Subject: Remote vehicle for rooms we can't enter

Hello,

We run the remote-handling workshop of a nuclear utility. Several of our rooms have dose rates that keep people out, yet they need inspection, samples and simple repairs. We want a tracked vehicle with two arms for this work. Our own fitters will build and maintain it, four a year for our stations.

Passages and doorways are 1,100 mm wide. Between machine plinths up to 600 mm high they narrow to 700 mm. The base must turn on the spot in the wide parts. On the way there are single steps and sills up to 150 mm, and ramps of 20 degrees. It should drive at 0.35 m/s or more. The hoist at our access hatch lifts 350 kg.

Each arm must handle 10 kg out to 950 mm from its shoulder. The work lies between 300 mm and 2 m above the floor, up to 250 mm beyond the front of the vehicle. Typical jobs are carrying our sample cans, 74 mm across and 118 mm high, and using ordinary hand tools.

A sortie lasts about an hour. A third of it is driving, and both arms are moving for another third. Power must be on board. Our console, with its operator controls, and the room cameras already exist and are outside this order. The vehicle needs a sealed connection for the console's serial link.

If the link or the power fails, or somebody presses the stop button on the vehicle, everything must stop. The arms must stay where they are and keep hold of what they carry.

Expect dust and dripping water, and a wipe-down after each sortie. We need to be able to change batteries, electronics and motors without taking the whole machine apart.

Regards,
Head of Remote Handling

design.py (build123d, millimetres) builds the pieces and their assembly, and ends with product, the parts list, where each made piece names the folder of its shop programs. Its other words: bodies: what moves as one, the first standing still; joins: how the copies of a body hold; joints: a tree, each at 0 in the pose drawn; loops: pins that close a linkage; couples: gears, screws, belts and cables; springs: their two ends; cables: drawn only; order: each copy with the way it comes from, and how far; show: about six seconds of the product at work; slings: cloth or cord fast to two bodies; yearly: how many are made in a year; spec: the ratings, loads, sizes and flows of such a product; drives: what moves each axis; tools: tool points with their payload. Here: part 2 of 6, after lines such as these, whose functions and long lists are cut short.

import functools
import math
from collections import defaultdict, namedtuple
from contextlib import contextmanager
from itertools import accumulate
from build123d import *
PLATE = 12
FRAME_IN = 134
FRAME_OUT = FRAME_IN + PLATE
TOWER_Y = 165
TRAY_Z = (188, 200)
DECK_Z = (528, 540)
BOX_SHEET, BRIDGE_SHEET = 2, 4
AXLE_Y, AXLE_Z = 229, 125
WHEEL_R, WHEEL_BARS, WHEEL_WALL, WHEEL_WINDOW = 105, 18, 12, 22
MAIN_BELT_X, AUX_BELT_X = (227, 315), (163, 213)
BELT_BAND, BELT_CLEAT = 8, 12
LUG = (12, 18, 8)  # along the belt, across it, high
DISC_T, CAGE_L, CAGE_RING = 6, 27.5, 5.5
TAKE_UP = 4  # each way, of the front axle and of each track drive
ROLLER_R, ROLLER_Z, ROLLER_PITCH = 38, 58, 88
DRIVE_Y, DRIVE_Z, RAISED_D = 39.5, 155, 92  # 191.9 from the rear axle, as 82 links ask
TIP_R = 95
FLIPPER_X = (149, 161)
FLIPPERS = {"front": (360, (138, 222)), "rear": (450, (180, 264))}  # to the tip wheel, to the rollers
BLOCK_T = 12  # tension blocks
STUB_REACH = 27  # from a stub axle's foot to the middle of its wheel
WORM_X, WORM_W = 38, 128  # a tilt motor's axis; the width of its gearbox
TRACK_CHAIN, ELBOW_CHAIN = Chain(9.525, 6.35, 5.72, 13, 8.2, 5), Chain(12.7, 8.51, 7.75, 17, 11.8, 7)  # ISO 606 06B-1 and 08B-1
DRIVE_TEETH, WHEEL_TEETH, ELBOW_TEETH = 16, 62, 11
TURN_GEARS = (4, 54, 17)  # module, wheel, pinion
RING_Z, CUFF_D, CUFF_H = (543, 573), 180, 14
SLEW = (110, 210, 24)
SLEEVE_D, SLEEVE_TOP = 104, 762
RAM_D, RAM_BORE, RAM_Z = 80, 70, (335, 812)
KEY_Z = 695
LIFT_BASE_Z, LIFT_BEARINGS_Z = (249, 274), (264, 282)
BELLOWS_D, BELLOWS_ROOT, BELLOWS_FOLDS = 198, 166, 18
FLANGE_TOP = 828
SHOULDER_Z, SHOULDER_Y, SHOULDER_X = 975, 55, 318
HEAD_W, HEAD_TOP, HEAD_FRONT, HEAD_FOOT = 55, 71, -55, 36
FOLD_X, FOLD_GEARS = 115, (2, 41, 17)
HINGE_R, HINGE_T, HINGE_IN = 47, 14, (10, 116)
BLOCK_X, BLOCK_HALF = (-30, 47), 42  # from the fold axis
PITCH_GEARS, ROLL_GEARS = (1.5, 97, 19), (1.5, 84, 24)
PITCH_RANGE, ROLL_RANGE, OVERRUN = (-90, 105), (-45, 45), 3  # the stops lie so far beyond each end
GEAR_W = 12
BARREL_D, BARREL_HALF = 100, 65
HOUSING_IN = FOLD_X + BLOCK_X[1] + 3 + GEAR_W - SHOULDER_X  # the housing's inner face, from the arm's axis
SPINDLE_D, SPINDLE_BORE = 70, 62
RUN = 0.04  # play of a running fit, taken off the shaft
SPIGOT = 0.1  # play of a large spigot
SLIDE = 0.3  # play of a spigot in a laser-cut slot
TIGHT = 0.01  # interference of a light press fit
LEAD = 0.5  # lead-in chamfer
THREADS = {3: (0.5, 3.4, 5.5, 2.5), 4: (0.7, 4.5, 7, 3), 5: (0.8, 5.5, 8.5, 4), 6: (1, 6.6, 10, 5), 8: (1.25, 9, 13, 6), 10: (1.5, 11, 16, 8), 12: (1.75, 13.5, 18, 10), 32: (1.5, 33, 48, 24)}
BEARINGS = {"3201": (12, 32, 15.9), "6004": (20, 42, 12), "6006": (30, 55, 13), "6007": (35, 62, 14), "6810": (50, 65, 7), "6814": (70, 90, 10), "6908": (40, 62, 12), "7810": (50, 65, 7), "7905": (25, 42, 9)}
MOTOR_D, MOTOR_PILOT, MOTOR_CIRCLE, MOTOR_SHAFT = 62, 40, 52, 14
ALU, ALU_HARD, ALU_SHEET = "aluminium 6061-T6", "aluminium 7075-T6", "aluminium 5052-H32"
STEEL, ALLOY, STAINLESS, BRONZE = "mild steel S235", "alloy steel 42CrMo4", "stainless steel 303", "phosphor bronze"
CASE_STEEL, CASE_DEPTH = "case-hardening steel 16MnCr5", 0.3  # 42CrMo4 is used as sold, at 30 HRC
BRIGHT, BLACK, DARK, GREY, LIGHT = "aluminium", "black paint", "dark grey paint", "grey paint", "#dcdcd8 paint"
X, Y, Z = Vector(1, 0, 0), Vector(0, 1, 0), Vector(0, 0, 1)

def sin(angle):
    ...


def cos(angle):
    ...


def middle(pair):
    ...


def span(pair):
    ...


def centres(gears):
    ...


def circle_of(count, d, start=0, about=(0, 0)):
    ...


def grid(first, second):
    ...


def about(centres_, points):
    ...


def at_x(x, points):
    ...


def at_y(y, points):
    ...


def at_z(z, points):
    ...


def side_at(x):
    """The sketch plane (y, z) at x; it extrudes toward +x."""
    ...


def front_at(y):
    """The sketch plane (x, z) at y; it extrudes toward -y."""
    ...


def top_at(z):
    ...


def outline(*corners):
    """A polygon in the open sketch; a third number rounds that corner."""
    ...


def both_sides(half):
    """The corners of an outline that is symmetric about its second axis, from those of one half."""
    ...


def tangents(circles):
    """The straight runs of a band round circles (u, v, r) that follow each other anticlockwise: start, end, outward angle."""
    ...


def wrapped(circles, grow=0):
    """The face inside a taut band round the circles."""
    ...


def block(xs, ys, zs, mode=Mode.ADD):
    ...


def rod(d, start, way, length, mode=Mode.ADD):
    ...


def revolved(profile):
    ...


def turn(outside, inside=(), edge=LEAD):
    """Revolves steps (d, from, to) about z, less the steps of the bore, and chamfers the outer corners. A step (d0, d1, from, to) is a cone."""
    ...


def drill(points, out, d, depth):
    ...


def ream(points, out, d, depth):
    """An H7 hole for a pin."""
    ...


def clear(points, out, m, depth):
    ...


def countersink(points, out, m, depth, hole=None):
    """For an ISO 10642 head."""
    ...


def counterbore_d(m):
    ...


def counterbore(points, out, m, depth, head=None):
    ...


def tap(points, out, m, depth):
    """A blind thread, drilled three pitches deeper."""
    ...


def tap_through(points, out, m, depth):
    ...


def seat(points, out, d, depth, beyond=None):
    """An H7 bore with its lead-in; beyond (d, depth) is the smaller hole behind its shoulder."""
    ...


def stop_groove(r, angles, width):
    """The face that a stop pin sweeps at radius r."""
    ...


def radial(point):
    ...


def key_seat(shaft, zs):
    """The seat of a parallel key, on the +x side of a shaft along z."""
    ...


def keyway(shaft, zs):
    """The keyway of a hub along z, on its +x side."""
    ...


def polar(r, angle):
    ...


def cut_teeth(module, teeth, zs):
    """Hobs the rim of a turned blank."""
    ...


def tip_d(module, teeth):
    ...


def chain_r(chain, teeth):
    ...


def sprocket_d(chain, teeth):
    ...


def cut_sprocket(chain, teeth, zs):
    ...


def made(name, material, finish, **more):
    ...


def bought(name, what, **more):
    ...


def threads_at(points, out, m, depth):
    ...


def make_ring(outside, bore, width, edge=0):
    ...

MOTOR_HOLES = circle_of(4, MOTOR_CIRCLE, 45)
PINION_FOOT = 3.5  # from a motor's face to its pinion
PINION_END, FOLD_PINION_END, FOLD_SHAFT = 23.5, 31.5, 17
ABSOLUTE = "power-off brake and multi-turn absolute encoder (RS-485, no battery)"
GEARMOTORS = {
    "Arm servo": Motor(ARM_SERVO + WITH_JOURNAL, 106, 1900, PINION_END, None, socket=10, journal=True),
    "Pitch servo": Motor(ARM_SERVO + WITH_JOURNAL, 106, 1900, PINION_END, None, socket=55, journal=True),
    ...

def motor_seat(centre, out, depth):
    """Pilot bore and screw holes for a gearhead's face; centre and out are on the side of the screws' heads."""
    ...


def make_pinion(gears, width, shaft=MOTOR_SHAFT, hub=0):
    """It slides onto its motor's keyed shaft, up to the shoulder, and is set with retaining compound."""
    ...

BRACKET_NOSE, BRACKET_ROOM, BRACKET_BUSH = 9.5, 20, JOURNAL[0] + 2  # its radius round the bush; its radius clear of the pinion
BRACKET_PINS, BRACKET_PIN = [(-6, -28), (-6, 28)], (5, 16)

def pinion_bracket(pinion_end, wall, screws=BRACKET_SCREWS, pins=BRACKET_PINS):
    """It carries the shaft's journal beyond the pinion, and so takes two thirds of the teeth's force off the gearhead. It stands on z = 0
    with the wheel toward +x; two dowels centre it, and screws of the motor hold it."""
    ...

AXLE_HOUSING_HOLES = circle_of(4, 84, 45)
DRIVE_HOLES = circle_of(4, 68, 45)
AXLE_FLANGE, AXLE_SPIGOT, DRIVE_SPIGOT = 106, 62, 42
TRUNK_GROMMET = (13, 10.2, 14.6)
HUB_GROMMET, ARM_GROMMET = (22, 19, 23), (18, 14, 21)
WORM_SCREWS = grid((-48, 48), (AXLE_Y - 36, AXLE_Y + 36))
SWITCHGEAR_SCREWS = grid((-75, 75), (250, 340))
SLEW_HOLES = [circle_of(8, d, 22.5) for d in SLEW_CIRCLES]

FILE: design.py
@bought("Switchgear", "safety contactor unit 24 V DC: two contactors 200 A in series, a 100 A fuse for each box and one of 3 A for the link", finish="black plastic", grams=1500)
def make_switchgear():
    face = TOWER_Y - PLATE
    with BuildPart() as p:
        block((-85, 85), (face - 4, face), (240, 350))
        for x in (-40, 0):
            block((x - 17, x + 17), (face - 50, face - 4), (250, 340))
        block((28, 58), (face - 30, face - 4), (250, 340))
        clear(at_y(face, SWITCHGEAR_SCREWS), Y, 5, 4)
    return p.part


PANEL_THREAD = {"d": 22, "pitch": 1, "from": [0, 0, -BOX_SHEET], "to": [0, 0, -10]}


def make_panel_device(front):
    """A 22 mm panel device: the panel's face is z = 0."""
    with BuildPart() as p:
        turn([(19, -34, -12), (22, -12, 0), *front])
    return p.part


for name, sold_as, finish, front in (
    ("Stop button", "emergency stop button 22 mm, sealed to IP65 in front and behind, two NC contacts 24 V 3 A, with its cable cast in", "red plastic", [(29, 0, 10), (18, 10, 16), (40, 16, 26), (40, 24, 26, 31)]),
    ("Link socket", "sealed circular socket 22 mm, 12 poles 5 A, for the control link", "steel", [(30, 0, 4), (24, 4, 18)]),
):
    bought(name, sold_as, finish=finish, grams=80, threads=[{"male": True, **PANEL_THREAD}])(functools.partial(make_panel_device, front))
ISOLATOR_BODY, ISOLATOR_STUDS, STUD_L = (52, 38), (-13, 13), 18


@bought("Isolator", "battery isolator switch 24 V 200 A, M22 neck, two M8 studs, with its key", finish="black plastic", grams=220, threads=[{"male": True, "d": 22, "pitch": 1, "from": [0, 0, 0], "to": [0, 0, 10]}])
def make_isolator():
    """Its body lies behind the panel, and its nut in front."""
    back = -BOX_SHEET - ISOLATOR_BODY[1]
    with BuildPart() as p:
        turn([(ISOLATOR_BODY[0], back, -BOX_SHEET), (22, -BOX_SHEET, 10), (12, 10, 16)])
        block((-10, 10), (-3, 3), (16, 34))
        for x in ISOLATOR_STUDS:
            rod(8, (x, 0, back), -Z, STUD_L)
    return p.part


bought("Panel nut", "ring nut M22x1", finish="steel", grams=8, threads=[{"male": False, "d": 22, "pitch": 1, "from": [0, 0, 0], "to": [0, 0, 5]}])(lambda: make_ring(29, 22, 5))


# ---------------------------------------------------------------- axles and their drives
# Round pieces lie along z, which counts outward from the vehicle's middle plane.

AXLE_BEARING_X = 118
HUB_X = (192, 268)
WORM_KEY = (-30, 30)
FLIPPER_KEY = (136, 186)
FLIPPER_HOLES = circle_of(6, 80)
HUB_D, HUB_STEP, HUB_FLANGE = 66, 92, 116
HUB_HOLES, CHAIN_WHEEL_HOLES = circle_of(6, 80), circle_of(6, 104, 30)
LUG_GROOVE = (LUG[1] + 4, LUG[2] + 2)
# The chain runs under the main track, in the gap between an end wheel's two discs
CHAIN_GAP = (middle(AUX_BELT_X) + LUG_GROOVE[0] / 2 + CAGE_L + DISC_T, middle(MAIN_BELT_X) - LUG_GROOVE[0] / 2 - DISC_T)
SPROCKET_X = tuple(middle(CHAIN_GAP) + way * TRACK_CHAIN.tooth / 2 for way in (-1, 1))
CAGE_HOLES = circle_of(WHEEL_BARS // 2, 2 * WHEEL_R - WHEEL_WALL - 1, 180 / WHEEL_BARS)


@made("Cross shaft", ALLOY, "steel")
def make_cross_shaft():
    seat_end = AXLE_BEARING_X + BEARINGS["6007"][2]
    half = [(40, 0, AXLE_BEARING_X), (35 + TIGHT, AXLE_BEARING_X, seat_end - 1), (35 + TIGHT, 35 - RUN, seat_end - 1, seat_end), (35 - RUN, seat_end, HUB_X[0]), (30, HUB_X[0], HUB_X[1] - 0.5)]
    with BuildPart() as p:
        turn([(*ds[::-1], -b, -a) for *ds, a, b in half[:0:-1]] + [(40, -AXLE_BEARING_X, AXLE_BEARING_X)] + half[1:])
        key_seat(40, WORM_KEY)
        for way in (-1, 1):
            key_seat(35, sorted(way * x for x in FLIPPER_KEY))
            tap([(0, 0, way * half[-1][2])], Z * way, 10, 22)
    return p.part


AXLE_MOUTH = AXLE_BEARING_X - 2


@made("Axle housing", ALU, BRIGHT)
def make_axle_housing():
    shoulder = AXLE_BEARING_X + BEARINGS["6007"][2]
    with BuildPart() as p:
        turn([(AXLE_FLANGE, AXLE_MOUTH, FRAME_IN), (AXLE_SPIGOT - SPIGOT, FRAME_IN, FRAME_IN + 8)], [(62 - TIGHT, AXLE_MOUTH, shoulder), (54, shoulder, FRAME_IN + 8)])
        with BuildSketch(top_at(AXLE_MOUTH)):
            with Locations(AXLE_HOUSING_HOLES):
                SlotCenterToCenter(2 * TAKE_UP, THREADS[8][1])
        extrude(amount=FRAME_IN - AXLE_MOUTH, mode=Mode.SUBTRACT)
    return p.part


WORM_DRIVE = f"DC motor 48 V 200 W, 5.5 A, with worm and three-stage case-hardened spur gearbox 1800:1, self-locking, 500 Nm rated, 750 Nm peak, hollow shaft 40, with limit switches in its leads, {ABSOLUTE}"
WORM_MOTOR_Z, WORM_CASE_R = 105, 60
WORM_STAGE_Y, WORM_STAGE_Z = (88, 148), (70, 145)


@bought("Worm drive", WORM_DRIVE, finish="light grey paint", grams=10700, threads=threads_at(at_z(TRAY_Z[0], WORM_SCREWS), Z, 8, 15))
def make_worm_drive():
    """The worm is its first stage, at the motor; the spur stages lie side by side between that and the cross shaft."""
    end, foot = AXLE_Y + WORM_CASE_R, AXLE_Z - WORM_CASE_R
    (nose, step), (low, high) = WORM_STAGE_Y, WORM_STAGE_Z
    with BuildPart() as p:
        with BuildSketch(side_at(0)):
            outline((end, foot, WORM_CASE_R - 1), (end, TRAY_Z[0]), (AXLE_Y - 55, TRAY_Z[0]), (AXLE_Y - 55, high), (nose, high, 5), (nose, low, 5), (AXLE_Y - 60, low), (AXLE_Y - 40, foot))
        extrude(amount=WORM_W / 2, both=True)
        with BuildSketch(side_at(0)):
            outline((step, low, 5), (step, high, 5), (nose, high, 5), (nose, low, 5))
        extrude(amount=2 * WORM_X)
        for way in (-1, 1):  # bearing covers and their screws
            face = way * WORM_W / 2
            rod(106, (face, AXLE_Y, AXLE_Z), X * way, 2)
            drill([(face + 2 * way, AXLE_Y, AXLE_Z)], X * way, 64, 2)
            for screw in at_x(face, circle_of(6, 90, 30, (AXLE_Y, AXLE_Z))):
                rod(8.5, screw, X * way, 6)
        rod(62, (WORM_X, nose, WORM_MOTOR_Z), -Y, 95)
        rod(66, (WORM_X, nose, WORM_MOTOR_Z), -Y, 12)
        rod(14, (WORM_X - 35, 5, WORM_MOTOR_Z), X, 70)  # brush caps
        rod(68, (WORM_X, -7, WORM_MOTOR_Z), -Y, 32)
        drill([(WORM_W / 2, AXLE_Y, AXLE_Z)], X, 56 + RUN, WORM_W)
        tap(at_z(TRAY_Z[0], WORM_SCREWS), Z, 8, 15)
    return p.part


def make_hollow_shaft(outside, bore, zs):
    """A gearbox's keyed hollow output, with a collar at each end of its case."""
    with BuildPart() as p:
        ends = (zs[0] - 2, zs[1] + 2)
        turn([(outside + 4, ends[0], zs[0] - 0.05), (outside, zs[0] - 0.05, zs[1] + 0.05), (outside + 4, zs[1] + 0.05, ends[1])], [(bore + RUN, *ends)], 0)
        keyway(bore, ends)
    return p.part


bought("Worm drive output", WORM_DRIVE, finish="steel", grams=1300)(lambda: make_hollow_shaft(56, 40, (-WORM_W / 2, WORM_W / 2)))

TRACK_DRIVE = "DC motor 24 V 500 W, 25 A, 3000 rpm, with right-angle gearbox 21:1, 28 Nm rated, 56 Nm peak, hollow shaft 20, with brake and tachometer"
GEARBOX_X = (80, FRAME_IN)
TRACK_MOTOR = (91, DRIVE_Y + 62, 365)  # x, y, top


def track_drive(way):
    with BuildPart() as p:
        with BuildSketch(side_at(way * GEARBOX_X[0])):
            add(wrapped([(DRIVE_Y, DRIVE_Z, 42), (DRIVE_Y + 85, DRIVE_Z, 42)]))
        extrude(amount=way * span(GEARBOX_X))
        rod(82, (way * TRACK_MOTOR[0], TRACK_MOTOR[1], DRIVE_Z + 38), Z, TRACK_MOTOR[2] - DRIVE_Z - 68)
        rod(66, (way * TRACK_MOTOR[0], TRACK_MOTOR[1], TRACK_MOTOR[2] - 30), Z, 30)
        drill([(way * FRAME_IN, DRIVE_Y, DRIVE_Z)], X * way, 32 + RUN, span(GEARBOX_X))
        tap(at_x(way * FRAME_IN, about([(DRIVE_Y, DRIVE_Z)], DRIVE_HOLES)), X * way, 6, 14)
    return p.part


for name, way in (("Left track drive", 1), ("Right track drive", -1)):
    holes = threads_at(at_x(way * FRAME_IN, about([(DRIVE_Y, DRIVE_Z)], DRIVE_HOLES)), X * way, 6, 14)
    bought(name, TRACK_DRIVE, finish="light grey paint", grams=7500, threads=holes)(functools.partial(track_drive, way))
bought("Track drive output", TRACK_DRIVE, finish="steel", grams=250)(lambda: make_hollow_shaft(32, 20, GEARBOX_X))

DRIVE_BEARING_X = 222
DRIVE_KEYS = ((88, 128), (237, 262))
RAISED_X = (286, 312)


@made("Drive tube", ALU, BRIGHT)
def make_drive_tube():
    end = DRIVE_BEARING_X + BEARINGS["6004"][2]
    with BuildPart() as p:
        turn([(DRIVE_SPIGOT, FRAME_OUT - 8, FRAME_OUT), (82, FRAME_OUT, FRAME_OUT + 10), (50, FRAME_OUT + 10, end)], [(36, FRAME_OUT - 8, DRIVE_BEARING_X), (42 - TIGHT, DRIVE_BEARING_X, end)])
        clear(at_z(FRAME_OUT + 10, DRIVE_HOLES), Z, 6, 10)
    return p.part


@made("Drive shaft", ALLOY, "steel")
def make_drive_shaft():
    """A screw and washer in its inner end draw its shoulder against the gearbox's output."""
    seat_end = DRIVE_BEARING_X + BEARINGS["6004"][2]
    with BuildPart() as p:
        turn([(20, GEARBOX_X[0] - 1, GEARBOX_X[1] + 2), (25, GEARBOX_X[1] + 2, DRIVE_BEARING_X), (20 + TIGHT, DRIVE_BEARING_X, seat_end - 1), (20 + TIGHT, 20 - RUN, seat_end - 1, seat_end), (20 - RUN, seat_end, RAISED_X[1] - 2)])
        for zs in DRIVE_KEYS:
            key_seat(20, zs)
        tap([(0, 0, GEARBOX_X[0] - 1)], -Z, 8, 18)
    return p.part


bought("Drive washer", "large washer DIN 440 R, 9 x 28 x 3", material=STEEL, finish="zinc steel")(lambda: make_ring(28, 9, 3))


@made("Drive sprocket", ALLOY, "blackened steel")
def make_drive_sprocket():
    start, end = DRIVE_BEARING_X + BEARINGS["6004"][2], DRIVE_KEYS[1][1] + 2
    with BuildPart() as p:
        turn([(27, start, start + 2), (38, start + 2, SPROCKET_X[0]), (sprocket_d(TRACK_CHAIN, DRIVE_TEETH), *SPROCKET_X), (38, SPROCKET_X[1], end)], [(20, start, end)])
        cut_sprocket(TRACK_CHAIN, DRIVE_TEETH, SPROCKET_X)
        keyway(20, (start, end))
        tap_through([(0, 19, end - 7)], Y, 6, 14)
    return p.part


@made("Raised wheel", ALU, BRIGHT)
def make_raised_wheel():
    """It covers the drive shaft's end, and carries no load."""
    with BuildPart() as p:
        turn([(40, RAISED_X[0], RAISED_X[1] - 12), (RAISED_D, RAISED_X[1] - 12, RAISED_X[1])], [(20, *RAISED_X)])
        tap_through([(0, 20, RAISED_X[0] + 7)], Y, 6, 15)
    return p.part


@made("Flipper hub", ALLOY, "blackened steel")
def make_flipper_hub():
    zs = (AXLE_BEARING_X + BEARINGS["6007"][2], HUB_X[0] - 3)
    flange = FLIPPER_X[1] + 10
    with BuildPart() as p:
        turn([(43.5, zs[0], zs[0] + 3), (50, zs[0] + 3, FLIPPER_X[0]), (56 - RUN, *FLIPPER_X), (98, FLIPPER_X[1], flange), (56, flange, zs[1])], [(35 + RUN, *zs)])
        keyway(35, zs)
        clear(at_z(flange, FLIPPER_HOLES), Z, 8, 10)
        tap_through([(0, 28, zs[1] - 8)], Y, 8, 20)
    return p.part


@made("Wheel hub", ALU, DARK)
def make_wheel_hub():
    width = BEARINGS["6006"][2]
    seats = (HUB_X[0] + width, HUB_X[1] - width)
    with BuildPart() as p:
        outside = [(HUB_D, HUB_X[0], CHAIN_GAP[0]), (HUB_STEP, CHAIN_GAP[0], SPROCKET_X[1]), (HUB_FLANGE, SPROCKET_X[1], CHAIN_GAP[1]), (HUB_D, CHAIN_GAP[1], HUB_X[1])]
        turn(outside, [(55 - 2 * TIGHT, HUB_X[0], seats[0]), (50, *seats), (55 - 2 * TIGHT, seats[1], HUB_X[1])])
        tap_through(at_z(CHAIN_GAP[1], HUB_HOLES), Z, 6, span(CHAIN_GAP))
        tap_through(at_z(CHAIN_GAP[1], CHAIN_WHEEL_HOLES), Z, 6, CHAIN_GAP[1] - SPROCKET_X[1])
    return p.part


@made("Hub spacer", STAINLESS, "steel")
def make_hub_spacer():
    return make_ring(37, 30.2, span(HUB_X) - 2 * BEARINGS["6006"][2], LEAD)


@made("Axle washer", STAINLESS, "steel")
def make_axle_washer():
    return make_ring(37, THREADS[10][1], 5, LEAD)


@made("Wheel disc", ALU, DARK)
def make_wheel_disc():
    """Its face at z = 0 is a wall of the chain's gap; two cages stand on the other."""
    with BuildPart() as p:
        with BuildSketch():
            Circle(WHEEL_R)
            with Locations(circle_of(9, 148, 30)):
                Circle(16, mode=Mode.SUBTRACT)
        extrude(amount=DISC_T)
        drill([(0, 0, DISC_T)], Z, HUB_D + SLIDE, DISC_T)
        clear(at_z(DISC_T, HUB_HOLES), Z, 6, DISC_T)
        countersink(at_z(0, CAGE_HOLES), -Z, 5, DISC_T)
    return p.part


@made("Chain wheel", "steel C45", "blackened steel")
def make_chain_wheel():
    t = span(SPROCKET_X)
    with BuildPart() as p:
        with BuildSketch(top_at(SPROCKET_X[0])):
            Circle(sprocket_d(TRACK_CHAIN, WHEEL_TEETH) / 2)
            with Locations(circle_of(12, 144, 15)):
                Circle(12, mode=Mode.SUBTRACT)
        extrude(amount=t)
        cut_sprocket(TRACK_CHAIN, WHEEL_TEETH, SPROCKET_X)
        drill([(0, 0, SPROCKET_X[1])], Z, HUB_STEP + SLIDE, t)
        clear(at_z(SPROCKET_X[1], CHAIN_WHEEL_HOLES), Z, 6, t)
    return p.part


def cage():
    """A ring on bars that stand on z = 0. A belt's lugs fall between the bars, and the rings and discs guide them sideways."""
    with BuildPart() as p:
        turn([(2 * WHEEL_R, 0, CAGE_L)], [(2 * (WHEEL_R - WHEEL_WALL), 0, CAGE_L)])
        with BuildSketch():
            with PolarLocations(WHEEL_R - WHEEL_WALL / 2, WHEEL_BARS):
                Rectangle(2 * WHEEL_WALL, WHEEL_WINDOW)
        extrude(amount=CAGE_L - CAGE_RING, mode=Mode.SUBTRACT)
    return p.part


@made("Main cage", ALU, BRIGHT)
def make_main_cage():
    """It makes the wheel's rim."""
    with BuildPart() as p:
        add(cage())
        tap(at_z(0, CAGE_HOLES), -Z, 5, 14)
    return p.part


@made("Inner cage", ALU, BRIGHT)
def make_inner_cage():
    """It lies between disc and main cage."""
    with BuildPart() as p:
        add(cage())
        clear(at_z(0, CAGE_HOLES), -Z, 5, CAGE_L)
    return p.part


# ---------------------------------------------------------------- rollers, auxiliary frames and belts

ROLLER_BEARING = BEARINGS["3201"][2]
POST_END = middle(MAIN_BELT_X) - STUB_REACH
CIRCLIP_GROOVE, CIRCLIP_T = (33.7, 1.3), 1.2  # DIN 472 for a bore of 32
SEAT_MOUTH = ROLLER_BEARING / 2 + 4


def roller_seat():
    """The steps of a roller's bore from its shoulder on. The outer ring is pressed in, and lies between the shoulder and a circlip."""
    b, d = ROLLER_BEARING / 2, BEARINGS["3201"][1] - 2.5 * TIGHT
    return [(d, -b, b), (CIRCLIP_GROOVE[0], b, b + CIRCLIP_GROOVE[1]), (d, b + CIRCLIP_GROOVE[1], SEAT_MOUTH)]


@bought("Circlip 32", "internal circlip DIN 472 32 x 1.2", material="spring steel", finish="blackened steel", flexible=True)
def make_circlip():
    r = CIRCLIP_GROOVE[0] / 2
    lugs = [polar(r - 3, way * 17) for way in (-1, 1)]
    with BuildPart() as p:
        with BuildSketch():
            Circle(r)
            with Locations((0.7, 0)):
                Circle(r - 2.5, mode=Mode.SUBTRACT)
            with Locations(lugs):
                Circle(2.4)
                Circle(1.25, mode=Mode.SUBTRACT)
            with Locations((r, 0)):
                Rectangle(r, 4, mode=Mode.SUBTRACT)
        extrude(amount=CIRCLIP_T)
    return p.part


def grooved_tread(r, zs):
    groove = LUG_GROOVE[0] / 2
    return [(2 * r, zs[0], -groove), (2 * (r - LUG_GROOVE[1]), -groove, groove), (2 * r, groove, zs[1])]


def roller(zs):
    b = ROLLER_BEARING / 2
    with BuildPart() as p:
        turn(grooved_tread(ROLLER_R, zs), [(36, zs[0], -b - 4), (26, -b - 4, -b), *roller_seat(), (40, SEAT_MOUTH, zs[1] - 5), (52, 60, zs[1] - 5, zs[1])], 0.3)
    return p.part


@made("Main roller", ALU, BRIGHT)
def make_main_roller():
    """Its inner tread stops short of the chain."""
    return roller((CHAIN_GAP[1] - 2 - middle(MAIN_BELT_X), span(MAIN_BELT_X) / 2 - 6))


@made("Auxiliary roller", ALU, BRIGHT)
def make_auxiliary_roller():
    half = span(AUX_BELT_X) / 2 - 2
    return roller((-half, half))


TIP_POCKET, TIP_WEB = (23, 73), 7  # the hollow in its back


@made("Tip wheel", ALU, BRIGHT)
def make_tip_wheel():
    half, b, rim = span(AUX_BELT_X) / 2, ROLLER_BEARING / 2, 2 * TIP_R - 14
    with BuildPart() as p:
        dish = [(rim, -half, 6 - half), (rim - 12, rim - 28, 6 - half, -b - 3), (26, -b - 3, -b), *roller_seat(), (60, rim - 12, SEAT_MOUTH, half - 7), (rim, half - 7, half)]
        turn(grooved_tread(TIP_R, (-half, half)), dish, 0.3)
        with BuildSketch(top_at(TIP_WEB)):
            Circle(TIP_POCKET[1])
            Circle(TIP_POCKET[0], mode=Mode.SUBTRACT)
        extrude(amount=-TIP_WEB - half, mode=Mode.SUBTRACT)
        drill(at_z(half, circle_of(4, 84, 10)), Z, 12, 2 * half)
    return p.part


@made("Stub axle", ALLOY, "steel")
def make_stub_axle():
    shoulder, end = STUB_REACH - ROLLER_BEARING / 2, STUB_REACH + ROLLER_BEARING / 2 - 0.2
    with BuildPart() as p:
        turn([(28, 0, 8), (18, 8, shoulder), (12 + TIGHT, shoulder, end)], [(8.4, 0, end)], 0.3)
    return p.part


@made("Roller post", ALLOY, "blackened steel")
def make_roller_post():
    with BuildPart() as p:
        turn([(30, FRAME_OUT, POST_END)])
        tap([(0, 0, FRAME_OUT)], -Z, 12, 22)
        tap([(0, 0, POST_END)], Z, 8, 17)
    return p.part


BLOCK_SCREW = 48  # from the tip axle back to the tension block's clamp screw


def flipper_plate(length, rollers):
    """Along +y from its cross shaft; the tip axle slides 8 each way in its slot."""
    low = ROLLER_Z - AXLE_Z
    out = FLIPPER_X[1]
    with BuildPart() as p:
        with BuildSketch(side_at(FLIPPER_X[0])):
            add(wrapped([(0, 0, 58), (rollers[0], low, 20), (rollers[1], low, 20), (length, 0, 32), (length - 110, 36, 24)]))
            with Locations((length, 0)):
                SlotCenterToCenter(16, THREADS[8][1], mode=Mode.SUBTRACT)
        extrude(amount=PLATE)
        seat([(out, 0, 0)], X, 56, PLATE)
        tap_through(at_x(out, FLIPPER_HOLES + [(y, low) for y in rollers] + [(length - BLOCK_SCREW, 0)]), X, 8, PLATE)
    return p.part


@made("Front flipper plate", ALU, GREY)
def make_front_flipper_plate():
    return flipper_plate(*FLIPPERS["front"])


@made("Rear flipper plate", ALU, GREY)
def make_rear_flipper_plate():
    return flipper_plate(*FLIPPERS["rear"])


@made("Tension block", STEEL, "blackened steel")
def make_tension_block():
    with BuildPart() as p:
        with BuildSketch():
            with Locations((-BLOCK_SCREW / 2 - 4, 0)):
                RectangleRounded(BLOCK_SCREW + 36, 32, 3)
            with Locations((-BLOCK_SCREW, 0)):
                SlotCenterToCenter(16, THREADS[8][1], mode=Mode.SUBTRACT)
        extrude(amount=BLOCK_T)
        tap_through([(0, 0, BLOCK_T)], Z, 8, BLOCK_T)
    return p.part


def stations(circles, pitch, phase):
    """Evenly spaced places (u, v, outward angle) round a band, from phase pitches past the -u point of the first circle."""
    runs, legs = tangents(circles), []
    for k, ((u, v, r), (start, end, angle)) in enumerate(zip(circles, runs)):
        before = runs[k - 1][2] if k else 180
        legs.append((math.radians((angle - before + 1e-6) % 360) * r, lambda s, u=u, v=v, r=r, a=before: (u + r * cos(b := a + math.degrees(s / r)), v + r * sin(b), b)))
        legs.append((math.dist(start, end), lambda s, p=start, a=angle: (p[0] - s * sin(a), p[1] + s * cos(a), a)))
    u, v, r = circles[0]
    legs.append((math.radians((180 - runs[-1][2]) % 360) * r, lambda s: (u + r * cos(b := runs[-1][2] + math.degrees(s / r)), v + r * sin(b), b)))
    total = sum(length for length, _ in legs)
    count, places = round(total / pitch), []
    for k in range(count):
        s = total * (k + phase) / count
        for length, place in legs:
            if s <= length:
                places.append(place(s))
                break
            s -= length
    return places


def make_belt(circles, width, cleat, phase=0):
    """A corded rubber track round the circles (y, z, r), centred on x = 0: cross cleats outside, drive lugs inside."""
    places = [Pos(u, v) * Rot(0, 0, a) for u, v, a in stations(circles, 2 * math.pi * WHEEL_R / WHEEL_BARS, phase)]
    top = BELT_BAND + BELT_CLEAT
    with BuildPart() as p:
        with BuildSketch(side_at(0)):
            add(wrapped(circles, BELT_BAND))
            tooth = Face(Wire.make_polygon([(3, -cleat / 2 - 2), (top - 0.3, -cleat / 2), (top, 0), (top - 0.3, cleat / 2), (3, cleat / 2 + 2)]))
            add([place * tooth for place in places])
            add(wrapped(circles), mode=Mode.SUBTRACT)
        extrude(amount=width / 2, both=True)
        with BuildSketch(side_at(0)):
            lug = Face(Wire.make_polygon([(2, LUG[0] / 2 + 1), (-LUG[2], LUG[0] / 2 - 2), (-LUG[2], 2 - LUG[0] / 2), (2, -LUG[0] / 2 - 1)]))
            add([place * lug for place in places])
        extrude(amount=LUG[1] / 2, both=True)
    return p.part


def flipper_circles(length, rollers):
    return [(0, 0, WHEEL_R), (rollers[1], ROLLER_Z - AXLE_Z, ROLLER_R), (length, 0, TIP_R)]


RUBBER = {"material": "rubber NR", "finish": "black rubber"}
bought("Main belt", "corded rubber track with a pinned splice, 86 wide, 43 cleats", **RUBBER)(lambda: make_belt([(-AXLE_Y, AXLE_Z, WHEEL_R), (AXLE_Y, AXLE_Z, WHEEL_R)], span(MAIN_BELT_X) - 2, 12))
for name, sizes in FLIPPERS.items():
    bought(f"{name.title()} belt", f"corded rubber track with a pinned splice, 48 wide, for {sizes[0]} centres", **RUBBER)(functools.partial(make_belt, flipper_circles(*sizes), span(AUX_BELT_X) - 2, 18, 0.5 * (name == "rear")))


def make_chain(chain, wheels):
    """A roller chain round sprockets (y, z, teeth), centred on x = 0; its links are drawn as one band."""
    circles = [(y, z, chain_r(chain, teeth)) for y, z, teeth in wheels]
    with BuildPart() as p:
        with BuildSketch(side_at(0)):
            add(wrapped(circles, chain.height / 2))
            add(wrapped(circles, -chain.height / 2), mode=Mode.SUBTRACT)
        extrude(amount=chain.width / 2, both=True)
        with BuildSketch(side_at(0)):
            add(wrapped([(y, z, sprocket_d(chain, teeth) / 2) for y, z, teeth in wheels], 0.02))
        extrude(amount=chain.inside / 2, both=True, mode=Mode.SUBTRACT)
    return p.part


bought("Drive chain", "roller chain 06B-1, 82 links", finish="blackened steel", grams=320)(lambda: make_chain(TRACK_CHAIN, [(DRIVE_Y, DRIVE_Z, DRIVE_TEETH), (AXLE_Y, AXLE_Z, WHEEL_TEETH)]))


# ---------------------------------------------------------------- column inside the bellows

SLEW_Z = (DECK_Z[0] - SLEW[2], DECK_Z[0])
SLEW_SOLD = "sealed four-point slewing bearing 110 x 210 x 24"
CUFF_TOP = RING_Z[1] + CUFF_H
SLEEVE_FLANGE = (CUFF_TOP, CUFF_TOP + 12)
SLEEVE_FOOT = CUFF_TOP - 7
BUSH = (RAM_D, 85, 30)
GUIDE_KEY = (12, 40)
KEY_FACE, KEY_FLAT = SLEEVE_D / 2 - 3, (KEY_Z - 34, KEY_Z + 34)
KEY_SCREWS = [(0, KEY_Z + z) for z in (-26, 26)]
RAM_SCREWS = circle_of(4, RAM_D, 45)
RAM_SCREW_Z = (RAM_Z[0] + 10, RAM_Z[1] - 11)
NUT_HOLES = grid((-25, 25), (-7, 7))
# The arms' four trunks rise beside the ram, step outward in the ring gear, and coil round the guide sleeve up to the plugs
TRUNK_ANGLES, RISER_R, COIL_R, ARM_PLUG_R = (45, 135, 225, 315), 48.5, 68, 65
RISERS, COIL_FEET, ARM_PLUGS = ([polar(r, a) for a in TRUNK_ANGLES] for r in (RISER_R, COIL_R, ARM_PLUG_R))
TRUNK_WAY, TRUNK_WAY_Z = 13, RING_Z[0] - 1
VENT_D, VENT_R = 6, 56  # the bellows breathes into the hull, through the trunks' ways


@bought("Slewing outer ring", SLEW_SOLD, finish="steel", grams=2500, threads=threads_at(at_z(SLEW_Z[1], SLEW_HOLES[1]), Z, 8, SLEW[2]))
def make_slewing_outer_ring():
    with BuildPart() as p:
        turn([(SLEW[1], *SLEW_Z)], [(159.5, *SLEW_Z)])
        tap_through(at_z(SLEW_Z[1], SLEW_HOLES[1]), Z, 8, SLEW[2])
    return p.part


@bought("Slewing inner ring", SLEW_SOLD, finish="steel", grams=1700)
def make_slewing_inner_ring():
    with BuildPart() as p:
        turn([(159, *SLEW_Z)], [(SLEW[0], *SLEW_Z)])
        clear(at_z(SLEW_Z[1], SLEW_HOLES[0]), Z, 8, SLEW[2])
    return p.part


@made("Ring gear", ALU_HARD, BRIGHT)
def make_ring_gear():
    module, teeth, _ = TURN_GEARS
    foot = DECK_Z[0] - 5
    with BuildPart() as p:
        turn([(SLEW[0] - SPIGOT, foot, DECK_Z[0]), (156, DECK_Z[0], RING_Z[0]), (tip_d(module, teeth), *RING_Z), (CUFF_D, RING_Z[1], CUFF_TOP)], [(100, foot, CUFF_TOP)])
        cut_teeth(module, teeth, RING_Z)
        for r, zs in ((COIL_R, (TRUNK_WAY_Z, CUFF_TOP)), (RISER_R + 2, (foot, TRUNK_WAY_Z))):
            with BuildSketch(top_at(zs[0])):
                with PolarLocations(r / 2 + 15, len(TRUNK_ANGLES), TRUNK_ANGLES[0]):
                    SlotCenterToCenter(r - 30, TRUNK_WAY)
            extrude(amount=span(zs), mode=Mode.SUBTRACT)
        clear(at_z(CUFF_TOP, SLEW_HOLES[0]), Z, 8, CUFF_TOP - DECK_Z[0])
    return p.part


@made("Turn pinion", ALLOY, "steel")
def make_turn_pinion():
    return make_pinion(TURN_GEARS, span(RING_Z))

@made("Guide sleeve", ALU, BRIGHT)
def make_guide_sleeve():
    seats = (SLEEVE_FOOT + BUSH[2], SLEEVE_TOP - BUSH[2])
    with BuildPart() as p:
        turn([(100 - 2 * SPIGOT, SLEEVE_FOOT, CUFF_TOP), (160, *SLEEVE_FLANGE), (SLEEVE_D, SLEEVE_FLANGE[1], SLEEVE_TOP)], [(BUSH[1], SLEEVE_FOOT, seats[0]), (82, *seats), (BUSH[1], seats[1], SLEEVE_TOP)])
        clear(at_z(SLEEVE_FLANGE[1], SLEW_HOLES[0]), Z, 8, span(SLEEVE_FLANGE))
        drill(at_z(SLEEVE_FLANGE[1], COIL_FEET), Z, TRUNK_GROMMET[0], span(SLEEVE_FLANGE))
        drill(at_z(SLEEVE_FLANGE[0], [polar(VENT_R, a) for a in TRUNK_ANGLES]), -Z, VENT_D, span(SLEEVE_FLANGE))
        block((KEY_FACE, SLEEVE_D), (-30, 30), KEY_FLAT, Mode.SUBTRACT)
        with BuildSketch(side_at(35)):
            with Locations((0, KEY_Z)):
                SlotOverall(GUIDE_KEY[1], GUIDE_KEY[0], rotation=90)
        extrude(amount=20, mode=Mode.SUBTRACT)
        tap_through(at_x(KEY_FACE, KEY_SCREWS), X, 4, 9)
    return p.part


bought("Guide bush", "PTFE-lined wrapped bronze bush 80 x 85 x 30, ISO 3547", material=BRONZE, finish="bronze")(lambda: make_ring(BUSH[1] + 8 * TIGHT, BUSH[0], BUSH[2], LEAD))


@made("Guide key", BRONZE, "bronze")
def make_guide_key():
    with BuildPart() as p:
        with BuildSketch(side_at(KEY_FACE)):
            with Locations((0, KEY_Z)):
                RectangleRounded(20, 64, 3)
        extrude(amount=5)
        with BuildSketch(side_at(KEY_FACE)):
            with Locations((0, KEY_Z)):
                SlotOverall(GUIDE_KEY[1] - 0.08, GUIDE_KEY[0] - 0.08, rotation=90)
        extrude(amount=RAM_D / 2 - 2.7 - KEY_FACE)
        clear(at_x(KEY_FACE + 5, KEY_SCREWS), X, 4, 5)
    return p.part


LIFT_RANGE = (-30, 220)
RAM_KEYWAY = (KEY_Z - GUIDE_KEY[1] / 2 - LIFT_RANGE[1], KEY_Z + GUIDE_KEY[1] / 2 - LIFT_RANGE[0])  # its ends are the lift's hard stops


@made("Ram", "stainless steel 304", "steel")
def make_ram():
    with BuildPart() as p:
        turn([(RAM_D - 2 * RUN, *RAM_Z)], [(RAM_BORE, *RAM_Z)], 0)
        with BuildSketch(side_at(RAM_D / 2 - 3)):
            with Locations((0, middle(RAM_KEYWAY))):
                SlotOverall(span(RAM_KEYWAY), GUIDE_KEY[0], rotation=90)
        extrude(amount=4, mode=Mode.SUBTRACT)
        countersink([(*s, z) for s in RAM_SCREWS for z in RAM_SCREW_Z], radial, 6, 7)
    return p.part


@made("Nut carrier", ALU, BRIGHT)
def make_nut_carrier():
    zs = (RAM_Z[0], RAM_Z[0] + 20)
    with BuildPart() as p:
        turn([(RAM_BORE - 0.3, *zs)], [(36, *zs)])
        tap_through(at_z(zs[1], NUT_HOLES), Z, 4, 20)
        tap_through(at_z(RAM_SCREW_Z[0], RAM_SCREWS), radial, 6, 24)
    return p.part


LEAD_SCREW = "lead screw Tr25x5 with machined end and bronze flange nut"


@bought("Lift nut", LEAD_SCREW, material=BRONZE, finish="bronze", grams=330)
def make_lift_nut():
    foot = RAM_Z[0] - 10
    with BuildPart() as p:
        with BuildSketch(top_at(foot)):
            Circle(32)
            Rectangle(64, 38, mode=Mode.INTERSECT)
        extrude(amount=10)
        rod(36 - RUN, (0, 0, RAM_Z[0]), Z, 30)
        drill([(0, 0, foot)], -Z, 25.1, 40)
        clear(at_z(RAM_Z[0], NUT_HOLES), Z, 4, 10)
    return p.part


SCREW_FOOT = LIFT_BASE_Z[0] + GEARMOTORS["Lift motor"].key_from + 0.5  # it stands 1.5 clear of the shoulder on the motor's shaft
LOCKNUT_D, LOCKNUT_H, LIFT_BOSS_D, LIFT_COVER_T = 38, 7, 82, 5
LIFT_COVER_SCREWS = circle_of(4, 73)
LOCKNUT_THREAD = {"d": 25, "pitch": 1.5}


@bought("Lift screw", LEAD_SCREW, finish="steel", grams=1190, threads=[{"male": True, **LOCKNUT_THREAD, "from": [0, 0, LIFT_BEARINGS_Z[0] + 1], "to": [0, 0, SCREW_FOOT]}])
def make_lift_screw():
    """Its locknut draws two angular contact bearings, back to back, against its collar. They take its load both ways; the motor's key only turns it."""
    (seat_, collar), thread = LIFT_BEARINGS_Z, LIFT_BEARINGS_Z[1] + LIFT_COVER_T
    with BuildPart() as p:
        turn([(25, SCREW_FOOT, seat_), (25 + TIGHT, seat_, collar), (30, collar, thread), (25, thread, RAM_Z[0] + LIFT_RANGE[1] + 40)])
        drill([(0, 0, SCREW_FOOT)], -Z, MOTOR_SHAFT, 26)
        keyway(MOTOR_SHAFT, (SCREW_FOOT, SCREW_FOOT + 25))
    return p.part


@bought("Lift locknut", "slotted self-locking bearing nut M25x1.5, 38 x 7", material="steel C45", finish="blackened steel", threads=[{"male": False, **LOCKNUT_THREAD, "from": [0, 0, 0], "to": [0, 0, -LOCKNUT_H]}])
def make_lift_locknut():
    with BuildPart() as p:
        turn([(LOCKNUT_D, -LOCKNUT_H, -2), (LOCKNUT_D, 30, -2, 0)], [(LOCKNUT_THREAD["d"], -LOCKNUT_H, 0)])
        with BuildSketch():
            with PolarLocations(LOCKNUT_D / 2, 4):
                Rectangle(4, 5)
        extrude(amount=-LOCKNUT_H, mode=Mode.SUBTRACT)
    return p.part


@made("Lift base", ALU, BRIGHT)
def make_lift_base():
    foot, (shoulder, top) = LIFT_BASE_Z[0], LIFT_BEARINGS_Z
    with BuildPart() as p:
        turn([(152, *LIFT_BASE_Z), (LIFT_BOSS_D, LIFT_BASE_Z[1], top)], [(MOTOR_PILOT, foot, foot + 4), (LOCKNUT_D + 0.6, foot + 4, shoulder), (42 - TIGHT, shoulder, top)])
        clear(at_z(top, MOTOR_HOLES + LIFT_COVER_SCREWS), Z, 5, top - foot)
        clear(at_z(LIFT_BASE_Z[1], SLEW_HOLES[0][::2]), Z, 8, span(LIFT_BASE_Z))
        drill(at_z(LIFT_BASE_Z[1], RISERS), Z, TRUNK_GROMMET[0], span(LIFT_BASE_Z))
    return p.part


@made("Lift cover", STAINLESS, "steel")
def make_lift_cover():
    """It shuts the bearings' outer rings in. Its screws come from below, beside the motor, and the heads of the motor's lie in its holes."""
    with BuildPart() as p:
        turn([(LIFT_BOSS_D, 0, LIFT_COVER_T)], [(36, 0, LIFT_COVER_T)])
        drill(at_z(LIFT_COVER_T, MOTOR_HOLES), Z, counterbore_d(5), LIFT_COVER_T)
        tap_through(at_z(LIFT_COVER_T, LIFT_COVER_SCREWS), Z, 5, LIFT_COVER_T)
    return p.part


@made("Lift pillar", ALU, BRIGHT)
def make_lift_pillar():
    with BuildPart() as p:
        turn([(20, LIFT_BASE_Z[1], SLEW_Z[0])], edge=0)
        tap([(0, 0, LIFT_BASE_Z[1])], -Z, 8, 18)
        tap([(0, 0, SLEW_Z[0])], Z, 8, 18)
    return p.part


HEAD_SCREWS = grid((-17, 17), (12, 46))


@made("Top flange", ALU, BRIGHT)
def make_top_flange():
    foot = RAM_Z[1] - 20
    with BuildPart() as p:
        turn([(RAM_BORE - 0.3, foot, RAM_Z[1]), (CUFF_D, RAM_Z[1], FLANGE_TOP)])
        drill([(0, 0, foot)], -Z, 56, 20)
        tap_through(at_z(FLANGE_TOP, ARM_PLUGS), Z, 32, FLANGE_TOP - RAM_Z[1])
        clear(at_z(FLANGE_TOP, HEAD_SCREWS), Z, 8, 16)
        tap_through(at_z(RAM_SCREW_Z[1], RAM_SCREWS), radial, 6, 13)
    return p.part


ARM_PLUG_Z = (-24, 48)


@bought("Arm plug", "sealed bulkhead connector M32x1.5, keyed, 12 contacts of 15 A and 9 of 5 A, with its plug and cord grip", finish="steel", grams=110, threads=[{"male": True, "d": 32, "pitch": 1.5, "from": [0, 0, 0], "to": [0, 0, -12]}])
def make_arm_plug():
    """Each takes one trunk from below, and gives four motors' leads above."""
    with BuildPart() as p:
        turn([(28, ARM_PLUG_Z[0], -12), (32, -12, 0), (35, 0, 4), (29, 4, 14), (34, 14, 30), (27, 30, ARM_PLUG_Z[1])])
    return p.part


BELLOWS_Z, BELLOWS_T = (RING_Z[1] + 2, FLANGE_TOP - 3), 1.5
BELLOWS = "round bellows, neoprene-coated fabric, cuffs 180, 220 to 480 long"


@bought("Bellows", BELLOWS, material="rubber CR", finish="black rubber", flexible=True)
def make_bellows():
    """Its folds hold 560 of fabric, and span 445 at the top of the lift."""
    t, r = BELLOWS_T, CUFF_D / 2
    first, last = CUFF_TOP, RAM_Z[1]
    folds = [(BELLOWS_D / 2 - t if k % 2 else BELLOWS_ROOT / 2 if 0 < k < 2 * BELLOWS_FOLDS else r, first + (last - first) * k / (2 * BELLOWS_FOLDS)) for k in range(2 * BELLOWS_FOLDS + 1)]
    inside = [(r, BELLOWS_Z[0]), *folds]
    with BuildPart() as p:
        add(revolved([*inside, *[(u + t, z) for u, z in reversed(inside)]]))
    return p.part


bought("Bellows cuff", BELLOWS, material="rubber CR", finish="black rubber")(lambda: make_ring(CUFF_D + 2 * BELLOWS_T, CUFF_D, BELLOWS_Z[1] - RAM_Z[1]))


@bought("Band clamp", "stainless band clamp 183 x 10", material="stainless steel 304", finish="steel")
def make_band_clamp():
    """Drawn up, it squeezes the cuff by a fifth."""
    with BuildPart() as p:
        turn([(CUFF_D + 5, 0, 10)], [(CUFF_D + 1.6 * BELLOWS_T, 0, 10)], 0)
        block((-12, 12), (CUFF_D / 2 + 2, CUFF_D / 2 + 10), (1, 9))
    return p.part


# ---------------------------------------------------------------- head

FOLD_MOTOR_X = FOLD_X - centres(FOLD_GEARS)
HINGE_SCREWS = grid((-15, 15), (-30, 30))
COVER_SCREWS = [(FOLD_X + x, z) for x, z in grid((-29, 19), (-37, 37))]
HEAD_BASE = FLANGE_TOP - SHOULDER_Z
HEAD_COVER_SCREWS = [(0, HEAD_TOP - 11), (0, -HINGE_R - 12)]
HINGE_DOWELS = [(0, -39), (0, 39)]
HEAD_BEVEL, HEAD_SUNK, HEAD_TOE = 8, 68, -45
EARTH_SCREW = (0, HEAD_TOE, HEAD_BASE + 14)


@made("Head post", ALU, BLACK)
def make_head_post():
    step = HEAD_BASE + HEAD_FOOT
    with BuildPart() as p:
        with BuildSketch(side_at(-HEAD_W / 2)):
            outline((HEAD_TOE, HEAD_BASE), (70, HEAD_BASE), (HINGE_IN[1], -85), (HINGE_IN[1], HEAD_TOP, 6), (HINGE_IN[0], HEAD_TOP), (HINGE_IN[0], step, 6.5), (HEAD_TOE, step))
            with Locations((middle(HINGE_IN), 0)):
                RectangleRounded(span(HINGE_IN) - 36, 92, 12, mode=Mode.SUBTRACT)
        extrude(amount=HEAD_W)
        tap([EARTH_SCREW], -Y, 5, 10)
        for y, out in zip(HINGE_IN, (-Y, Y)):
            ream(at_y(y, HINGE_DOWELS), out, 8 - 2 * TIGHT, 14)
        tap(at_z(HEAD_BASE, HEAD_SCREWS), -Z, 8, 17)
        tap_through(at_y(HINGE_IN[0], HINGE_SCREWS), -Y, 8, 18)
        tap_through(at_y(HINGE_IN[1], HINGE_SCREWS), Y, 8, 18)
        drill(at_y(HINGE_IN[1], HEAD_COVER_SCREWS), Y, 12, HEAD_SUNK)
        clear(at_y(HINGE_IN[0], HEAD_COVER_SCREWS), -Y, 6, span(HINGE_IN) - HEAD_SUNK)
    return p.part


@made("Head cover", ALU, BRIGHT)
def make_head_cover():
    half, foot = HEAD_W / 2, HEAD_BASE + HEAD_FOOT
    with BuildPart() as p:
        with BuildSketch(top_at(foot + 7)):
            outline(*both_sides([(half - HEAD_BEVEL, HEAD_FRONT), (half, HEAD_FRONT + HEAD_BEVEL), (half, HINGE_IN[0])]))
        extrude(amount=HEAD_TOP - foot - 7)
        block((-half, half), (HINGE_IN[0] - HINGE_T - 0.5, HINGE_IN[0]), (-HINGE_R - 0.5, HINGE_R + 0.5), Mode.SUBTRACT)
        with BuildSketch(front_at(HINGE_IN[0])):
            with Locations((0, 0)):
                RectangleRounded(HEAD_W - 8, 2 * HINGE_R - 2, 7)
            with Locations((0, -HINGE_R - 62)):
                RectangleRounded(HEAD_W - 8, 80, 7)
        extrude(amount=HINGE_IN[0] - HEAD_FRONT - 10, mode=Mode.SUBTRACT)
        tap(at_y(HINGE_IN[0], HEAD_COVER_SCREWS), Y, 6, 14)
    return p.part


def hinge_plate(inner, way, motors):
    """It carries both fold bearings; inner is the face toward the shoulder blocks."""
    out, face = Y * way, inner + way * HINGE_T
    with BuildPart() as p:
        with BuildSketch(front_at(inner)):
            RectangleRounded(2 * (FOLD_X + 36), 2 * HINGE_R, 26)
        extrude(amount=-way * HINGE_T)
        seat([(side * FOLD_X, inner, 0) for side in (-1, 1)], -out, 42 - TIGHT, BEARINGS["6004"][2], (34, HINGE_T))
        clear(at_y(face, HINGE_SCREWS), out, 8, HINGE_T)
        ream(at_y(inner, HINGE_DOWELS), -out, 8 + 2 * TIGHT, HINGE_T)
        for side in (-1, 1):
            if motors:
                motor_seat((side * FOLD_MOTOR_X, inner, 0), -out, HINGE_T)
                ream([(side * (FOLD_MOTOR_X + x), inner, z) for x, z in BRACKET_PINS], -out, BRACKET_PIN[0] - 2 * TIGHT, HINGE_T)
            else:
                tap_through([(side * x, face, z) for x, z in COVER_SCREWS], out, 6, HINGE_T)
    return p.part


@made("Front hinge plate", ALU, BRIGHT)
def make_front_hinge_plate():
    return hinge_plate(HINGE_IN[0], -1, motors=False)


@made("Rear hinge plate", ALU, BRIGHT)
def make_rear_hinge_plate():
    return hinge_plate(HINGE_IN[1], 1, motors=True)


DOME_D = 56
DOME_XS = (FOLD_MOTOR_X, FOLD_X)


@made("Hinge cover", ALU, BRIGHT)
def make_hinge_cover():
    """It lies on z = 0 and closes the fold bearing."""
    with BuildPart() as p:
        with BuildSketch():
            outline((FOLD_X - 41, -HINGE_R, 8), (FOLD_X + 36, -HINGE_R, 26), (FOLD_X + 36, HINGE_R, 26), (FOLD_X - 41, HINGE_R, 8), (FOLD_X - 41, 29, 4), (HEAD_W / 2 + 0.5, 29, 20), (HEAD_W / 2 + 0.5, -29, 20), (FOLD_X - 41, -29, 4))
        extrude(amount=4)
        clear(at_z(4, COVER_SCREWS), Z, 6, 4)
        countersink([(x, 0, 0) for x in DOME_XS], -Z, 4, 4)
    return p.part


@made("Dome cap", ALU, BRIGHT)
def make_dome_cap():
    with BuildPart() as p:
        with BuildSketch(Plane.XZ):
            with BuildLine():
                Polyline((0, 17), (0, 0), (DOME_D / 2, 0), (DOME_D / 2, 7))
                TangentArc((0, 17), (DOME_D / 2, 7), tangent=(1, 0))
            make_face()
        revolve(axis=Axis.Z)
        tap([(0, 0, 0)], -Z, 4, 9)
    return p.part


# ---------------------------------------------------------------- shoulder
# The block has its origin on the fold axis, and x points outward.

TRUNNION_COLLARS, FOLD_SCREW_SEAT = (3, 1.5), 10  # front and rear; from the block to the heads of the fold wheel's screws
FOLD_GEAR_W = span(HINGE_IN) - 2 * BLOCK_HALF - sum(TRUNNION_COLLARS)
FOLD_GEAR_SCREWS = grid((-13, 13), (-24, 24))
PITCH_MOTOR_Z = centres(PITCH_GEARS)
PITCH_WALL = 10
PITCH_MOTOR_X = BLOCK_X[1] - PITCH_WALL
PITCH_GEAR_X = (BLOCK_X[1] + 3, BLOCK_X[1] + 3 + GEAR_W)
PITCH_HOLES, PITCH_PINS = circle_of(6, 62, 30), circle_of(3, 62)
FOLD_GEAR_PINS = [(0, -29), (0, 29)]
# End stops. The pitch pin goes into the block's rear hole on either side, and the wheel is turned so far to suit
PITCH_STOP_R, PITCH_STOP_D, PITCH_WHEEL_TURN = 48, 10, 60
PITCH_STOP_AT = polar(PITCH_STOP_R, PITCH_WHEEL_TURN - middle(PITCH_RANGE))
ROLL_STOP_R, ROLL_STOP_D, STOP_DEPTH = 51, 8, 6
HUB_RING_HOLES = circle_of(4, 32, 45)
TRUNNION_IN, BLOCK_BEVEL, RIB_X = 12, 9, (-4, 6)


@made("Shoulder block", ALU, BRIGHT)
def make_shoulder_block():
    """It holds the pitch bearings, and the pitch motor between two ribs on its top."""
    h, (inner, outer), width = BLOCK_HALF, BLOCK_X, BEARINGS["6908"][2]
    with BuildPart() as p:
        with BuildSketch(front_at(h)):
            outline((inner, BLOCK_BEVEL - h), (inner + BLOCK_BEVEL, -h), (outer, -h), (outer, h), (inner + BLOCK_BEVEL, h), (inner, h - BLOCK_BEVEL))
        extrude(amount=2 * h)
        with BuildSketch(side_at(RIB_X[0])):
            outline((-h, h), (h, h), (h, PITCH_MOTOR_Z), (-h, PITCH_MOTOR_Z))
            with Locations((0, PITCH_MOTOR_Z)):
                Circle(h)
        extrude(amount=outer - RIB_X[0])
        block((RIB_X[1], PITCH_MOTOR_X), (-h, h), (PITCH_MOTOR_Z, PITCH_MOTOR_Z + h), Mode.SUBTRACT)
        with BuildSketch(top_at(h + 8)):
            with Locations((middle((RIB_X[1], PITCH_MOTOR_X)), 0)):
                RectangleRounded(PITCH_MOTOR_X - RIB_X[1], 2 * h - 8, 7.5)
        extrude(amount=PITCH_MOTOR_Z, mode=Mode.SUBTRACT)
        drill([(RIB_X[0], 0, PITCH_MOTOR_Z)], -X, MOTOR_D + 1, span(RIB_X))
        motor_seat((outer, 0, PITCH_MOTOR_Z), X, PITCH_WALL)
        ream([(outer, y, PITCH_MOTOR_Z - z) for z, y in BRACKET_PINS], X, BRACKET_PIN[0] - 2 * TIGHT, PITCH_WALL)
        seat([(outer, 0, 0)], X, 62 - TIGHT, width, (52, span(BLOCK_X)))
        seat([(inner, 0, 0)], -X, 62 - TIGHT, width)
        ream([(0, h, 0)], Y, 20, 2 * h)
        for way in (-1, 1):
            ream([(outer, way * PITCH_STOP_AT[0], PITCH_STOP_AT[1])], X, PITCH_STOP_D - 2 * TIGHT, 16)
            drill(at_y(way * h, FOLD_GEAR_PINS), Y * way, 8, 13)
            tap(at_y(way * h, FOLD_GEAR_SCREWS), Y * way, 6, 12)
            drill(at_y(way * h, [(x, 70) for x in (13, 30)]), Y * way, 10, 12)
    return p.part


@made("Fold wheel", CASE_STEEL, "steel")
def make_fold_wheel():
    module, teeth, _ = FOLD_GEARS
    with BuildPart() as p:
        turn([(tip_d(module, teeth), 0, FOLD_GEAR_W)], [(20, 0, FOLD_GEAR_W)], 0.3)
        cut_teeth(module, teeth, (0, FOLD_GEAR_W))
        counterbore(at_z(FOLD_GEAR_W, FOLD_GEAR_SCREWS), Z, 6, FOLD_GEAR_W, head=FOLD_GEAR_W - FOLD_SCREW_SEAT)
        drill(at_z(FOLD_GEAR_W, FOLD_GEAR_PINS), Z, 8, FOLD_GEAR_W)
    return p.part


@made("Fold pinion", CASE_STEEL, "steel")
def make_fold_pinion():
    """Its end stays 1.5 clear of the shoulder block, which swings across it."""
    return make_pinion(FOLD_GEARS, FOLD_PINION_END - PINION_FOOT, FOLD_SHAFT)


@made("Fold bracket", ALU_HARD, BRIGHT)
def make_fold_bracket():
    return pinion_bracket(FOLD_PINION_END, HINGE_T)


def trunnion(seated, collar):
    with BuildPart() as p:
        turn([(20.02, -seated, 0), (26, 0, collar), (20 + TIGHT, collar, collar + BEARINGS["6004"][2])])
    return p.part


@made("Front trunnion", ALLOY, "steel")
def make_front_trunnion():
    return trunnion(TRUNNION_IN, TRUNNION_COLLARS[0])


@made("Rear trunnion", ALLOY, "steel")
def make_rear_trunnion():
    return trunnion(TRUNNION_IN + FOLD_GEAR_W, TRUNNION_COLLARS[1])


@made("Pitch hub", ALLOY, "steel")
def make_pitch_hub():
    start, flange, end = BLOCK_X[0] + 0.2, middle(PITCH_GEAR_X), PITCH_GEAR_X[1] + 5
    with BuildPart() as p:
        turn([(40 + TIGHT, start, BLOCK_X[1]), (46, BLOCK_X[1], PITCH_GEAR_X[0]), (78, PITCH_GEAR_X[0], flange), (30 - RUN, flange, end)], [(20, start, end)])
        countersink(at_z(PITCH_GEAR_X[0], PITCH_HOLES), -Z, 6, GEAR_W)
        tap(at_z(start, HUB_RING_HOLES), -Z, 4, 10)
    return p.part


@made("Hub ring", STAINLESS, "steel")
def make_hub_ring():
    with BuildPart() as p:
        turn([(46, 0, 5)], [(HUB_GROMMET[0], 0, 5)], 0.2)
        countersink(at_z(5, HUB_RING_HOLES), Z, 4, 5)
    return p.part


@made("Pitch wheel", CASE_STEEL, "blackened steel")
def make_pitch_wheel():
    module, teeth, _ = PITCH_GEARS
    with BuildPart() as p:
        turn([(tip_d(module, teeth), *PITCH_GEAR_X)], [(79, PITCH_GEAR_X[0], middle(PITCH_GEAR_X)), (30, middle(PITCH_GEAR_X), PITCH_GEAR_X[1])], 0.3)
        cut_teeth(module, teeth, PITCH_GEAR_X)
        clear(at_z(PITCH_GEAR_X[1], PITCH_HOLES), Z, 6, GEAR_W)
        drill(at_z(PITCH_GEAR_X[1], PITCH_PINS), Z, 6, GEAR_W)
        drill(at_z(PITCH_GEAR_X[1], [polar(52, a) for a in (130, 163, 197, 230)]), Z, 20, GEAR_W)
        reach = span(PITCH_RANGE) / 2 + OVERRUN
        with BuildSketch(top_at(PITCH_GEAR_X[0])):
            add(stop_groove(PITCH_STOP_R, (-reach, reach), PITCH_STOP_D + 0.6))
        extrude(amount=STOP_DEPTH, mode=Mode.SUBTRACT)
    return p.part


@made("Pitch pinion", CASE_STEEL, "steel")
def make_pitch_pinion():
    return make_pinion(PITCH_GEARS, PINION_END - PINION_FOOT)


@made("Pitch bracket", ALU_HARD, BRIGHT)
def make_pitch_bracket():
    return pinion_bracket(PINION_END, PITCH_WALL)


ROLL_PINION_HUB = 7  # it lies in the end plate


@made("Roll pinion", CASE_STEEL, "blackened steel")
def make_roll_pinion():
    """It is smaller than its motor's pilot, and so passes the end plate."""
    return make_pinion(ROLL_GEARS, PINION_END - PINION_FOOT, hub=ROLL_PINION_HUB)


# The housing has its origin where the pitch and roll axes cross; the column lies toward -x.
HOUSING_Y = (-BARREL_HALF, BARREL_HALF - 8)
HOUSING_HALF = BARREL_D / 2 - 1.5
ROLL_MOTOR_X = -centres(ROLL_GEARS)
ROLL_GEAR_Y = (BARREL_HALF + 3, BARREL_HALF + 3 + GEAR_W)
MOTOR_BAY = ((HOUSING_IN + 14, -47), (-50, HOUSING_Y[1] - 12))
END_PLATE_SCREWS = grid((-118, -54), (-39, 39))
ARM_OUTLETS = [(-120, z) for z in (-20, 20)]
SHOULDER_COVER = ((HOUSING_IN + 1, -35), (HOUSING_Y[0] + 3, HOUSING_Y[1]))
# The housing's inner corners are relieved where they pass the pitch bracket
RELIEF_R, RELIEF_L, COVER_NOTCH = PITCH_MOTOR_Z - BRACKET_NOSE - 2, 10, 6
# The roll motor goes in and out through the front wall. It is turned so that three of its screws lie clear of the roll wheel
ROLL_MOTOR_TURN, ROLL_MOTOR_WAY = 45, MOTOR_D + 2
ROLL_MOTOR_HOLES, ROLL_BRACKET_PINS = circle_of(4, MOTOR_CIRCLE, 90)[:3], [(-20, -20), (-20, 20)]
END_PLATE_T = BARREL_HALF - HOUSING_Y[1]
COVER_ROWS = (SHOULDER_COVER[1][0] + 6, SHOULDER_COVER[1][1] - 6)
PLUG_SCREW = (ROLL_MOTOR_X, COVER_ROWS[0])
SHOULDER_COVER_SCREWS = [(SHOULDER_COVER[0][0] + 6, COVER_ROWS[0] + COVER_NOTCH + 2), (SHOULDER_COVER[0][0] + 6, COVER_ROWS[1]), (ROLL_MOTOR_X, COVER_ROWS[1]), *grid([SHOULDER_COVER[0][1] - 6], COVER_ROWS)]
ROLL_BEARING = BEARINGS["6814"]
ROLL_SHOULDERS = (SPINDLE_D + 6, ROLL_BEARING[1] - 8)  # at its inner and its outer ring
